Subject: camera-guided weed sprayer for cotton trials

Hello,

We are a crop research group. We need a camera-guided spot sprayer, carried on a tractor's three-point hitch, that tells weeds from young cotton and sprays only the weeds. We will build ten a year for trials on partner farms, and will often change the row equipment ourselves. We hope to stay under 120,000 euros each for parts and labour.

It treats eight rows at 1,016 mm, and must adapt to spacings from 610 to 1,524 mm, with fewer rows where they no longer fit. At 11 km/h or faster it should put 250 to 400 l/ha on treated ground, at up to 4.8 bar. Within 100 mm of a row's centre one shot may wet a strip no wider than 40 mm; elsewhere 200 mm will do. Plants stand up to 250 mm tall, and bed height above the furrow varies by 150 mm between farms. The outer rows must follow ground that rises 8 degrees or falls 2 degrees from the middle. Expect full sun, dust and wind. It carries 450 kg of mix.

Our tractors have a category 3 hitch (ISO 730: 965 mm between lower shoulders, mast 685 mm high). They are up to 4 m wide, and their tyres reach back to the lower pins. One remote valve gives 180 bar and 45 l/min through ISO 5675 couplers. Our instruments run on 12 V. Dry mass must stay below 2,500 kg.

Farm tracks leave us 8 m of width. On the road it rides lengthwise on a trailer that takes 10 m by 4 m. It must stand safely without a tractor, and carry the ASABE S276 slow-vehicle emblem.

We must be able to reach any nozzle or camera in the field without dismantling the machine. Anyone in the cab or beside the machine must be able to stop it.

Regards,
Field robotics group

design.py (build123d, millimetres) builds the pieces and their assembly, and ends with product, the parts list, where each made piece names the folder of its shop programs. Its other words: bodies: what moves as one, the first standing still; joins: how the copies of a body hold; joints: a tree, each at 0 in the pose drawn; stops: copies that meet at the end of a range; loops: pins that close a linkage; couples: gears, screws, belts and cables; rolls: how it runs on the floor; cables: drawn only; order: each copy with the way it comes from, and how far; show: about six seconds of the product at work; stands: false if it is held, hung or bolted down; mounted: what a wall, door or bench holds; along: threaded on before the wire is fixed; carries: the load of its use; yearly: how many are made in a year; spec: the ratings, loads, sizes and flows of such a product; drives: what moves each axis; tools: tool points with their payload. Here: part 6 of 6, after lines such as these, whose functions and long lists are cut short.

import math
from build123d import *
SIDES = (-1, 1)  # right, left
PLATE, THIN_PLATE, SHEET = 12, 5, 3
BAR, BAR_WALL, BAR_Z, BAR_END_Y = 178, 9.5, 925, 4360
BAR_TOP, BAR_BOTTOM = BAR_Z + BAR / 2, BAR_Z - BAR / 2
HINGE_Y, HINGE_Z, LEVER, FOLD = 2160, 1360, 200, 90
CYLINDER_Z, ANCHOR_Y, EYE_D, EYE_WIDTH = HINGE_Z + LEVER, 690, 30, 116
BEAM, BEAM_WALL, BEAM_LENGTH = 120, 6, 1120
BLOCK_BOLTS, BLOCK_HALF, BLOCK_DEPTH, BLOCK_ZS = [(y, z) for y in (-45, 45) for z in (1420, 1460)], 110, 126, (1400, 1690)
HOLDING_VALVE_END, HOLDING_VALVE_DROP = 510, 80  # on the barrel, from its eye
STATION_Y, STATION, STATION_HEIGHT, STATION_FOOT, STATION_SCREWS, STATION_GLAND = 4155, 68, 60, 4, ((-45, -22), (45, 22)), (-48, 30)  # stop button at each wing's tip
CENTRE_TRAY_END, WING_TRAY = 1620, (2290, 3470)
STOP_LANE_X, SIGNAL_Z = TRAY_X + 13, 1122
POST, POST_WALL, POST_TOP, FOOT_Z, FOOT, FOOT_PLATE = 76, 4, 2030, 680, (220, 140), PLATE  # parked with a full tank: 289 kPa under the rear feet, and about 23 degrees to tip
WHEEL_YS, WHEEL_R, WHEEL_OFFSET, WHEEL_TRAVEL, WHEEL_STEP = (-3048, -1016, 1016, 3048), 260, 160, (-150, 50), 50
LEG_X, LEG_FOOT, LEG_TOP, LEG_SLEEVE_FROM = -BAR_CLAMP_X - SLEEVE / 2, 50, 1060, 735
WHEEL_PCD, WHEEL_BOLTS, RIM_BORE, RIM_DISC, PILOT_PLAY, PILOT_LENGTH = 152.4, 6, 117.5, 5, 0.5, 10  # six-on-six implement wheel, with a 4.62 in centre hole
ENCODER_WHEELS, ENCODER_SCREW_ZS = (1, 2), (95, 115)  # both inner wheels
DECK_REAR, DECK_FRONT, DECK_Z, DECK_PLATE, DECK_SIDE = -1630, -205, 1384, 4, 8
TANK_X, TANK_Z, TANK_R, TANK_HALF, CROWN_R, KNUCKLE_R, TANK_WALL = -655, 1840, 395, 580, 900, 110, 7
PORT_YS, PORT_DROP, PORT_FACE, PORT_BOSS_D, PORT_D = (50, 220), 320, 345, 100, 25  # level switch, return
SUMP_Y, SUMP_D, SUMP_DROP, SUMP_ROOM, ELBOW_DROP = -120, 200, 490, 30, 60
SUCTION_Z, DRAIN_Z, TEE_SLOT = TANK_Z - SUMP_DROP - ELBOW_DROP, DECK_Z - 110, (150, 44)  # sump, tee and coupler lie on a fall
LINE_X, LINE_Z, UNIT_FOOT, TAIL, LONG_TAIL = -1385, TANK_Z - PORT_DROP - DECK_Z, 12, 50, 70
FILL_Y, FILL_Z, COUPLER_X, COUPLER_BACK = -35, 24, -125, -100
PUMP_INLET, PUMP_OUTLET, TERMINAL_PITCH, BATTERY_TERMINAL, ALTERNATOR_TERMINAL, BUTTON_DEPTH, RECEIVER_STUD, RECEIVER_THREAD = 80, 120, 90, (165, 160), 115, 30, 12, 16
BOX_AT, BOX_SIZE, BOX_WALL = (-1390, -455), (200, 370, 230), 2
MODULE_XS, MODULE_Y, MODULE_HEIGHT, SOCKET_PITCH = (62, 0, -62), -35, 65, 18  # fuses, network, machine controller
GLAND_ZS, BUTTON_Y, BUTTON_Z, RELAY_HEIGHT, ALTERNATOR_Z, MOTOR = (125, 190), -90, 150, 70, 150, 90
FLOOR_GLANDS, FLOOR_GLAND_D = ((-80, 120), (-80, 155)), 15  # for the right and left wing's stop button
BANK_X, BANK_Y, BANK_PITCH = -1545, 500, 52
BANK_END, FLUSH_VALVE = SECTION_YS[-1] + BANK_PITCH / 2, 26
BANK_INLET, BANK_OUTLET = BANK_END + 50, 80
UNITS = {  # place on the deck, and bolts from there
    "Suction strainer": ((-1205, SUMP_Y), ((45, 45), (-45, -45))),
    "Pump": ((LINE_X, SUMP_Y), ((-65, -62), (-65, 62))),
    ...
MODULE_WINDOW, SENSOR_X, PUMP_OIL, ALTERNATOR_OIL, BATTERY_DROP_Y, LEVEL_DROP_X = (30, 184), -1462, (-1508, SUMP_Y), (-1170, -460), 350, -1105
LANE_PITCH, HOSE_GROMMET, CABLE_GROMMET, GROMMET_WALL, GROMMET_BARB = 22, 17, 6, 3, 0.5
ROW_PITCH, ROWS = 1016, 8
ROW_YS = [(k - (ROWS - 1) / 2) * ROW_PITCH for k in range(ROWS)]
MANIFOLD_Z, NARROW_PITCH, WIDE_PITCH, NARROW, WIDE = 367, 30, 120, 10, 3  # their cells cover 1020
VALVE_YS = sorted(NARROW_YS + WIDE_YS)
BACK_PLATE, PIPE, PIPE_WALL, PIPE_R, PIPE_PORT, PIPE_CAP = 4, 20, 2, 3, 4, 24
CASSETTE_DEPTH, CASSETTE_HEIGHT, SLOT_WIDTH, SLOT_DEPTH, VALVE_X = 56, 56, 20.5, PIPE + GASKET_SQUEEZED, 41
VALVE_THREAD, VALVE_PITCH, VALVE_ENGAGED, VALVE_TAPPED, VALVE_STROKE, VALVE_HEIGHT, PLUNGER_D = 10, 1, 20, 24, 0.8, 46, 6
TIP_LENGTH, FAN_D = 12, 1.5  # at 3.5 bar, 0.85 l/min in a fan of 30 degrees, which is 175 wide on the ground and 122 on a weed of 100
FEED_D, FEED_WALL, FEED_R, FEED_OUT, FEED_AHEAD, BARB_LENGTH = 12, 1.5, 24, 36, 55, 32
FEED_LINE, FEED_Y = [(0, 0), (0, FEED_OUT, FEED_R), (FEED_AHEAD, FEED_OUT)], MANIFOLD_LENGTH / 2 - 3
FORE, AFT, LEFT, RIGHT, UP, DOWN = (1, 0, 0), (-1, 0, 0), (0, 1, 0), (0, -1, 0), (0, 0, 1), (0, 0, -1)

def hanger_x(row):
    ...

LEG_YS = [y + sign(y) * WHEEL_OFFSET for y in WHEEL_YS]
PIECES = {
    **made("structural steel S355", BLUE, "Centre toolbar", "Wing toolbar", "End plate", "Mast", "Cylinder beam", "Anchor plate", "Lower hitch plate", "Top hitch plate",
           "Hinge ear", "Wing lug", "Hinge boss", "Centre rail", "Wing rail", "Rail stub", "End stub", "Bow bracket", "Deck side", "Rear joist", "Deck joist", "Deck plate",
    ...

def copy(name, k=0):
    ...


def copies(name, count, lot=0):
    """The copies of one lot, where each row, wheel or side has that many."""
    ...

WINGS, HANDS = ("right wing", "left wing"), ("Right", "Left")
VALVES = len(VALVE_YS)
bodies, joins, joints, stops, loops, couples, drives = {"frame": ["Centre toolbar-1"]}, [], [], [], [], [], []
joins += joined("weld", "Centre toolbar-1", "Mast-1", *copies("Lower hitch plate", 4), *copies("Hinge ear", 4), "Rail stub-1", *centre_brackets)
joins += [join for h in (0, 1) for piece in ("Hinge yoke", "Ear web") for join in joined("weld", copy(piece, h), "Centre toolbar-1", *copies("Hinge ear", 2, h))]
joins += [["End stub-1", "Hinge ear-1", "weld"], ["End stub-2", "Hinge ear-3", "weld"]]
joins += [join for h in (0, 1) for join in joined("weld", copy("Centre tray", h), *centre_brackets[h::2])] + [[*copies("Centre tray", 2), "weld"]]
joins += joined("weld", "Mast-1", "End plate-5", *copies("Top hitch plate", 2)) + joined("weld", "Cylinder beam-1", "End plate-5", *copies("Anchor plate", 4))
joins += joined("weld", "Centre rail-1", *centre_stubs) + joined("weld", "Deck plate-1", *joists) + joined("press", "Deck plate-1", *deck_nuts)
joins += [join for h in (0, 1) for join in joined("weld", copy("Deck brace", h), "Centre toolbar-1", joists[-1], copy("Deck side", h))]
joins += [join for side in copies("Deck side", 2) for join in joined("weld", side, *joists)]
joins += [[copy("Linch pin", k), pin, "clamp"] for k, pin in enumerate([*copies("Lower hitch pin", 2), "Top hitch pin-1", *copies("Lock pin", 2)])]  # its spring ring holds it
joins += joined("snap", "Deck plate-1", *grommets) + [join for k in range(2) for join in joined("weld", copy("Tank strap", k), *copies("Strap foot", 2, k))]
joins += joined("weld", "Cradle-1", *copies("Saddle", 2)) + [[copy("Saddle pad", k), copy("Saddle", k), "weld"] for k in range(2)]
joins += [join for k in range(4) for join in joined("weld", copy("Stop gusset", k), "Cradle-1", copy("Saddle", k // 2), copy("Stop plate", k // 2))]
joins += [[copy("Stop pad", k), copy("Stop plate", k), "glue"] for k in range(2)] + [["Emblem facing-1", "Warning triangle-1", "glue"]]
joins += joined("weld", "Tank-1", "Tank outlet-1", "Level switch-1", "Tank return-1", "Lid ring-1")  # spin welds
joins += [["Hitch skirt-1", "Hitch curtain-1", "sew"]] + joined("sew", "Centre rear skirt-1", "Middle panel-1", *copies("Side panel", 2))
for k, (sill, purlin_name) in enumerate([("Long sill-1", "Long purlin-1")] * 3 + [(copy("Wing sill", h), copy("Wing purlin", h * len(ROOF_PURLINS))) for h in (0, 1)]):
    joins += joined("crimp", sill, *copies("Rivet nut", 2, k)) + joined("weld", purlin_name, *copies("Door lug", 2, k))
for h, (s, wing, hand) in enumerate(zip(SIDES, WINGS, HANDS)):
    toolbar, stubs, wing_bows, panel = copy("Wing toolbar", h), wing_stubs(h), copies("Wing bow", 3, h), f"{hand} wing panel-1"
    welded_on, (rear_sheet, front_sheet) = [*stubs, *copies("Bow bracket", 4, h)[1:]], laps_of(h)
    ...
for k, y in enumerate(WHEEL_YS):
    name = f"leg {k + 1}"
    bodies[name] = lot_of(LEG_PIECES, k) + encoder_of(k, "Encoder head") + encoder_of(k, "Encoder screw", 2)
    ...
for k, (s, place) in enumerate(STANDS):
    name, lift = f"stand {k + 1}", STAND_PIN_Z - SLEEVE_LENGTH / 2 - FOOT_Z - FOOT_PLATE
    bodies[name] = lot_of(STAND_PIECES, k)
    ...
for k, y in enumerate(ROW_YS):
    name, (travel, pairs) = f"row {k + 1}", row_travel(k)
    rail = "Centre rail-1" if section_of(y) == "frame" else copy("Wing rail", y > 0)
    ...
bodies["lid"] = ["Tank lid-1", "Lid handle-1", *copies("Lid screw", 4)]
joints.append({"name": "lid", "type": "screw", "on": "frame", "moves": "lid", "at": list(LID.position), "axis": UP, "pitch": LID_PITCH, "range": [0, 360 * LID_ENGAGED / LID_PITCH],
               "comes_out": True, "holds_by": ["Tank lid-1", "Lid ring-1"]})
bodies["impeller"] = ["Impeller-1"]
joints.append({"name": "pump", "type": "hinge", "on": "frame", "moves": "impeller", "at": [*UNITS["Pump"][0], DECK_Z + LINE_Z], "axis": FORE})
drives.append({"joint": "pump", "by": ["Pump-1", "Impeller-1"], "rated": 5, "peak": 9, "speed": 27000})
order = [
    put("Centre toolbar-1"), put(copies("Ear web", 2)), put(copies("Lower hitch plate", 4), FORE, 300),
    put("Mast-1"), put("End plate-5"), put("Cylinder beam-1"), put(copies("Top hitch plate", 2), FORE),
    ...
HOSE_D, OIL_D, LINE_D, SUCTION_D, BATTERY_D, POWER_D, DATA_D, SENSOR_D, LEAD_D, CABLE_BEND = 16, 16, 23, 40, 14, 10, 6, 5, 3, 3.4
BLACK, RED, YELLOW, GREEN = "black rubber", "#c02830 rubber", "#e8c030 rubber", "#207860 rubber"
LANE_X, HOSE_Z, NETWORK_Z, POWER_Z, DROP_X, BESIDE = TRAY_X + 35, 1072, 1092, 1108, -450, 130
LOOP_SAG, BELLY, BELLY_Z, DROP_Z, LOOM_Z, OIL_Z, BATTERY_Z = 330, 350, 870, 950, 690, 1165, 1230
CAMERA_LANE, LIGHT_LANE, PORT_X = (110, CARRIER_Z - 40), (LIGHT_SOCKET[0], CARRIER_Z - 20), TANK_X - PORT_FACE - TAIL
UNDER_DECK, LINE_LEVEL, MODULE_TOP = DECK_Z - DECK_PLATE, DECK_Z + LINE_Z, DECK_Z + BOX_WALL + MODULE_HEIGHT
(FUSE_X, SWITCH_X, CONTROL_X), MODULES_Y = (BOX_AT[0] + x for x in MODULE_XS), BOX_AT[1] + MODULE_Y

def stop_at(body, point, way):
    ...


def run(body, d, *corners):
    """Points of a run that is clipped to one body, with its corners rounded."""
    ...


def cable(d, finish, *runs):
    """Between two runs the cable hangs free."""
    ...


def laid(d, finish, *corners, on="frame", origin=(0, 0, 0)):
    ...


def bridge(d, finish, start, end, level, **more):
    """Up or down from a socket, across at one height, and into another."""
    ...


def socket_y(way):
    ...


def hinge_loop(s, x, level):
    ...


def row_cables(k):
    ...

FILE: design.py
def liquid_hoses():
    """Sump, strainer, pump, accumulator, bypass valve, flow meter, strainer, section valves; and the return, fill and flush hoses."""
    strainer_x, fill_x = (UNITS[name][0][0] for name in ("Suction strainer", "Fill coupler"))
    ys = [UNITS[name][0][1] for name in ("Accumulator", "Bypass valve", "Flow meter", "Pressure strainer")]
    outlets, inlet, flush_y = [SUMP_Y + PUMP_OUTLET, *[y + TAIL for y in ys]], BANK_Y + BANK_INLET, BANK_Y + BANK_END + FLUSH_VALVE / 2
    turn, tee, drain, flush_x = inlet + (LINE_X - BANK_X) / 2, strainer_x - LONG_TAIL, fill_x + COUPLER_BACK + LONG_TAIL, fill_x + COUPLER_X
    return [
        laid(SUCTION_D, BLACK, (TANK_X - LONG_TAIL, SUMP_Y, SUCTION_Z), (strainer_x + LONG_TAIL, SUMP_Y, SUCTION_Z)),
        laid(SUCTION_D, BLACK, (tee, SUMP_Y, LINE_LEVEL), (LINE_X + PUMP_INLET, SUMP_Y, LINE_LEVEL)),
        *[laid(LINE_D, YELLOW, (LINE_X, a, LINE_LEVEL), (LINE_X, b - TAIL, LINE_LEVEL)) for a, b in zip(outlets, ys)],
        laid(LINE_D, YELLOW, (LINE_X, outlets[-1], LINE_LEVEL), (LINE_X, turn, LINE_LEVEL), (BANK_X, turn, LINE_LEVEL), (BANK_X, inlet, LINE_LEVEL)),
        laid(LINE_D, YELLOW, (LINE_X + LONG_TAIL, PORT_YS[1], LINE_LEVEL), (PORT_X, PORT_YS[1], LINE_LEVEL)),
        laid(SUCTION_D, BLACK, (tee, SUMP_Y, SUCTION_Z), (tee - 60, SUMP_Y, SUCTION_Z), (drain + 60, FILL_Y, DRAIN_Z), (drain, FILL_Y, DRAIN_Z)),
        laid(LINE_D, YELLOW, (BANK_X - TAIL, flush_y, LINE_LEVEL), (flush_x, flush_y, LINE_LEVEL), (flush_x, BANK_Y, DECK_Z + 55), (flush_x, FILL_Y + 3 * TAIL, DECK_Z + FILL_Z),
             (flush_x, FILL_Y + TAIL, DECK_Z + FILL_Z)),
    ]


def oil_hoses():
    """Two from the block to each cylinder's valves, with the cable of its float valve and stroke sensor between them, and two to each gear motor."""
    hoses, block_x, port_z, valve_y = [], -BAR / 2 - 70, CYLINDER_Z - HOLDING_VALVE_DROP, HINGE_Y + LEVER - HOLDING_VALVE_END
    for s, wing in zip(SIDES, WINGS):
        hoses += [cable(d, BLACK, run("frame", d, (block_x + x, s * BLOCK_HALF, CYLINDER_Z + 40), (block_x + x, s * BEAM_LENGTH / 2, CYLINDER_Z + 40)),
                        [stop_at("frame", (block_x + x, s * (ANCHOR_Y + 150), port_z), (0, s, 0))],
                        run(f"{wing} barrel", d, (x, s * (valve_y - 450), port_z), (x, s * valve_y, port_z))) for x, d in ((-18, OIL_D), (0, DATA_D), (18, OIL_D))]
    for s in SIDES:
        hoses += [bridge(OIL_D, BLACK, (block_x, LANE_PITCH * (s + 2), BLOCK_ZS[0]), (PUMP_OIL[0], PUMP_OIL[1] + LANE_PITCH * s, LINE_LEVEL - MOTOR / 2), OIL_Z),
                  bridge(OIL_D, BLACK, (block_x, LANE_PITCH * (s - 2), BLOCK_ZS[0]), (ALTERNATOR_OIL[0] - LANE_PITCH * s, ALTERNATOR_OIL[1], DECK_Z + ALTERNATOR_Z - MOTOR / 2), OIL_Z)]
    return hoses


def deck_cables():
    (alternator_x, alternator_y), (battery_x, battery_y), (relay_x, relay_y) = (UNITS[name][0] for name in ("Alternator", "Battery", "Stop relay"))
    relay_top, button, turn = DECK_Z + BOX_WALL + RELAY_HEIGHT, Vector(BOX_AT[0] - BOX_SIZE[0] / 2 + BUTTON_DEPTH, BOX_AT[1] + BUTTON_Y, DECK_Z + BUTTON_Z), alternator_y - 170
    riser_x, found = LEG_X - 25, []

    def to_controller(way, level):
        return [(CONTROL_X, socket_y(way), level), (CONTROL_X, socket_y(way), UNDER_DECK)]

    for s, finish, z in zip(SIDES, (BLACK, RED), GLAND_ZS):
        end, pole_x, pole_z = MODULES_Y + s * (ROWS * SOCKET_PITCH + BATTERY_D) / 2, battery_x - s * TERMINAL_PITCH / 2, DECK_Z + BATTERY_TERMINAL[1]
        found += [
            laid(BATTERY_D, finish, (alternator_x, alternator_y - ALTERNATOR_TERMINAL, z), (alternator_x, turn, z), (FUSE_X, turn, z), (FUSE_X, MODULES_Y - 55 + 20 * s, z),
                 (FUSE_X, MODULES_Y - 55 + 20 * s, MODULE_TOP - DECK_Z), origin=(0, 0, DECK_Z)),
            laid(BATTERY_D, finish, (pole_x, battery_y - BATTERY_TERMINAL[0], pole_z), (pole_x, BATTERY_DROP_Y, pole_z), (pole_x, BATTERY_DROP_Y, BATTERY_Z),
                 (FUSE_X, end, BATTERY_Z), (FUSE_X, end, UNDER_DECK)),
            bridge(BATTERY_D, RED, (FUSE_X, MODULES_Y + 55 + 20 * s, MODULE_TOP), (relay_x + 15 * s, relay_y, relay_top), MODULE_TOP + 75 - 15 * s),
        ]
    for s, wing, (x, y) in zip(SIDES, WINGS, FLOOR_GLANDS):
        gland, plug, tip, level = (BOX_AT[0] + x, BOX_AT[1] + y), (relay_x - 20, relay_y + 14 * s), s * STATION_Y, BAR_TOP + STATION_GLAND[1]
        found.append(cable(SENSOR_D, BLACK, run("frame", SENSOR_D, (*plug, relay_top), (*plug, relay_top + 25), (*gland, relay_top + 25), (*gland, SIGNAL_Z), (STOP_LANE_X, gland[1], SIGNAL_Z),
                                                (STOP_LANE_X, s * CENTRE_TRAY_END, SIGNAL_Z)), hinge_loop(s, STOP_LANE_X, SIGNAL_Z),
                           run(wing, SENSOR_D, (STOP_LANE_X, s * WING_TRAY[0], SIGNAL_Z), (STOP_LANE_X, tip, SIGNAL_Z), (STOP_LANE_X, tip, level), (STATION_GLAND[0], tip, level))))
    for s, k, way in zip(SIDES, ENCODER_WHEELS, (-1, ROWS)):
        leg_y = LEG_YS[k] - s * (POST / 2 + 4)
        found.append(cable(SENSOR_D, BLACK, run(f"leg {k + 1}", SENSOR_D, (LEG_X, leg_y, WHEEL_R + ENCODER_SCREW_ZS[1] + 10), (LEG_X, leg_y, 2 * WHEEL_R + 60)),
                           [stop_at("frame", (LANE_X - 100, leg_y - s * 180, BAR_BOTTOM - 120), UP)],
                           run("frame", SENSOR_D, (riser_x, leg_y - s * 60, BAR_Z), (riser_x, leg_y - s * 60, SIGNAL_Z), (LANE_X, leg_y - s * 160, SIGNAL_Z), (LANE_X, socket_y(way), SIGNAL_Z),
                               *to_controller(way, SIGNAL_Z))))
    return found + [
        *[bridge(DATA_D, finish, (a, MODULES_Y + y, MODULE_TOP), (b, MODULES_Y + y, MODULE_TOP), MODULE_TOP + 25)
          for finish, a, b, y in ((RED, FUSE_X, SWITCH_X, -10), (RED, FUSE_X, CONTROL_X, 10), (RED, FUSE_X, CONTROL_X, 20), (GREEN, SWITCH_X, CONTROL_X, 60))],
        laid(SENSOR_D, YELLOW, button, button + (30, 0, 0), (relay_x, relay_y + 20, button.Z), (relay_x, relay_y + 20, relay_top)),
        laid(SENSOR_D, YELLOW, button + (0, 0, -6), (CONTROL_X + 12, button.Y, button.Z - 6), (CONTROL_X + 12, button.Y, MODULE_TOP)),
        laid(SENSOR_D, BLACK, (CONTROL_X, MODULES_Y, DECK_Z + BOX_SIZE[2] + SHEET - RECEIVER_STUD), (CONTROL_X, MODULES_Y, MODULE_TOP)),
        *[laid(SENSOR_D, BLACK, (LINE_X - x, UNITS[name][0][1], LINE_LEVEL + z), (SENSOR_X, UNITS[name][0][1], LINE_LEVEL + z), (SENSOR_X, UNITS[name][0][1], 1350 - 10 * n),
               *to_controller(6 - n, 1350 - 10 * n)) for n, (name, x, z) in enumerate((("Bypass valve", 35, 75), ("Flow meter", 25, 60), ("Pressure strainer", 13, 90)))],
        laid(SENSOR_D, BLACK, (PORT_X, PORT_YS[0], LINE_LEVEL), (LEVEL_DROP_X, PORT_YS[0], LINE_LEVEL), (LEVEL_DROP_X, PORT_YS[0], 1320), (CONTROL_X, PORT_YS[0], 1320), *to_controller(3, 1320)),
        laid(POWER_D, BLACK, (-BAR / 2 - 40, 0, BLOCK_ZS[0]), (-BAR / 2 - 40, 0, 1190), (CONTROL_X, 0, 1190), *to_controller(1, 1190)),
    ]


# Supply rails
#   Oil: the tractor's remote valve, 180 bar and 45 l/min, through the couplers of the hydraulic block. Its dump valve lets the oil back to the tractor unless it has current.
#     Its four sections feed the right and left fold cylinder, the pump's gear motor and the alternator's. Each cylinder's counterbalance valve is its brake; its float valve,
#     shut without current, opens both ports to the return in work.
#   12 V, 160 A: the alternator, buffered by the 80 Ah battery (200 A fuse on its pole), on 50 mm2 cables to the fuse module (200 A).
#   12 V, unswitched, 20 A each: from the fuse module to the network switch (0.7 A) and to the machine controller's logic and inputs (0.4 A).
#   12 V, switched, 9 x 20 A: from the fuse module through the stop relay and back. Eight ways go on 4 mm2 to each row's power socket and valve driver board (14 A at most);
#     the ninth, by a cable of its own, is the only feed of the machine controller's outputs (15 A at most).
#   12 V on each valve driver board: a 3 A fuse for each four valves, for each light bar and for the processor.
#   3.3 V, 0.05 A: the 55 V regulator on each valve driver board, behind a 29 V surge diode, for its microcontroller and CAN transceiver.
# Drivers and inputs
#   16 spray valves a row, 0.5 A: a current-limited low-side switch each on the valve driver board; by the valve loom to the junction, and a two-core lead to each valve.
#     A valve stays open over its whole cell. At 3.5 bar and 3.6 m/s a wide nozzle lays 330 l/ha, and a narrow one 340.
#   2 light bars a row, 2 A: a low-side transistor each on the same board; by the two light cables.
#   Row processor, 1.3 A, with its 2 cameras, 0.35 A: power and CAN from the board's processor plug; camera power and video by the two camera cables; Ethernet to the switch.
#   Dump valve, fold cylinders, float valves, pump motor and alternator motor: solenoid outputs of the machine controller, by the cable to the hydraulic block, which also
#     reaches the cab's socket and, by a cable each, the cylinders.
#   Stroke sensors: inputs of the machine controller, by the same cables. It slows a wing before each end, stops it level for the lock pin, and shuts the
#     rows of a wing that is more than 10 degrees up.
#   Bypass valve: a bridge output of the machine controller. Flow meter, pressure sensor, level switch, two wheel encoders and satellite receiver: its inputs, by a cable each.
#     The encoders' difference gives each row's speed in a curve; the cameras and the receiver stand in while a wheel is off the ground.
#   Stop buttons, in the cab, on the power box and at each wing's tip: their first contacts, all in series, hold the stop relay's coil (0.2 A), and their second ones tell the
#     machine controller. Any one of them closes every spray valve, dumps the oil, stops both motors and holds the wings.
cables = [*liquid_hoses(), *oil_hoses(), *deck_cables(), *[found for k in range(len(ROW_YS)) for found in row_cables(k)]]


def burst(first, value):
    """Every third valve of each row."""
    return {f"valve {k + 1}-{n + 1}": value for k in range(len(ROW_YS)) for n in range((first + k) % 3, VALVES, 3)}


product = {
    "name": "Eight-row camera-guided weed sprayer",
    "yearly": 10,
    "pieces": PIECES,
    "bodies": bodies,
    "joins": joins,
    "joints": joints,
    "stops": stops,
    "loops": loops,
    "couples": couples,
    "drives": drives,
    "tools": [{"on": "Tank-1", "at": [TANK_X, 0, TANK_Z], "payload_kg": 450}],
    "rolls": {"along": FORE, "wheels": [[f"wheel {k + 1}", copy("Tyre", k)] for k in range(len(WHEEL_YS))]},
    "cables": cables,
    "order": order,
    "show": [
        {"move": {"roll": 500, "pump": 720, **burst(0, VALVE_STROKE)}, "seconds": 0.8, "steady": True},
        {"move": {"roll": 1000, "pump": 1440, **burst(0, 0), **burst(1, VALVE_STROKE)}, "seconds": 0.8, "steady": True},
        {"move": {"roll": 1500, "pump": 2160, **burst(1, 0), **burst(2, VALVE_STROKE)}, "seconds": 0.8, "steady": True},
        {"move": {"roll": 1800, "pump": 2520, **burst(2, 0)}, "seconds": 0.6},
        {"move": {f"{wing} fold": FOLD for wing in WINGS}, "seconds": 2},
        {"move": {f"{wing} fold": 0 for wing in WINGS}, "seconds": 2},
    ],
    "carries": [{"on": ["Tank-1"], "newtons": 4500}],
    "stands": False,  # in work it hangs on the tractor's hitch; it is parked on its four stands, with the wings pinned and the tank drained
    "mounted": [*copies("Lower hitch pin", 2), "Top hitch pin-1"],
    "spec": {
        "grams": 2000000,
        "size": [3385, 8750, 2340],
        "volts": 12,
        "mates": [["Hub-1", f"PCD {WHEEL_PCD}"]],
        "flows": [{"of": "water", "bar": 4.8, "bore": 1, "open": {"valve 1-1": VALVE_STROKE}, "shut": {"valve 1-1": 0},
                   "in": [hanger_x(0) - BACK_PLATE - PIPE / 2 + FEED_AHEAD + BARB_LENGTH - 2, ROW_YS[0] - FEED_Y - FEED_OUT, MANIFOLD_Z],
                   "out": [hanger_x(0) - BACK_PLATE - VALVE_X, ROW_YS[0] + VALVE_YS[0], MANIFOLD_Z - CASSETTE_HEIGHT / 2 - TIP_LENGTH + 3]}],
        "loads": [{"in": "Manifold tube-1", "bar": 6.2}, {"on": "Spindle-2", "newtons": 16000, "way": UP, "at": [LEG_X, WHEEL_YS[1], WHEEL_R]},
                  {"on": "Deck plate-1", "newtons": 7700, "way": LEFT, "at": [TANK_X, 0, DECK_Z]}],  # half the full machine over a bump; the full deck at 1 g sideways
    },
}
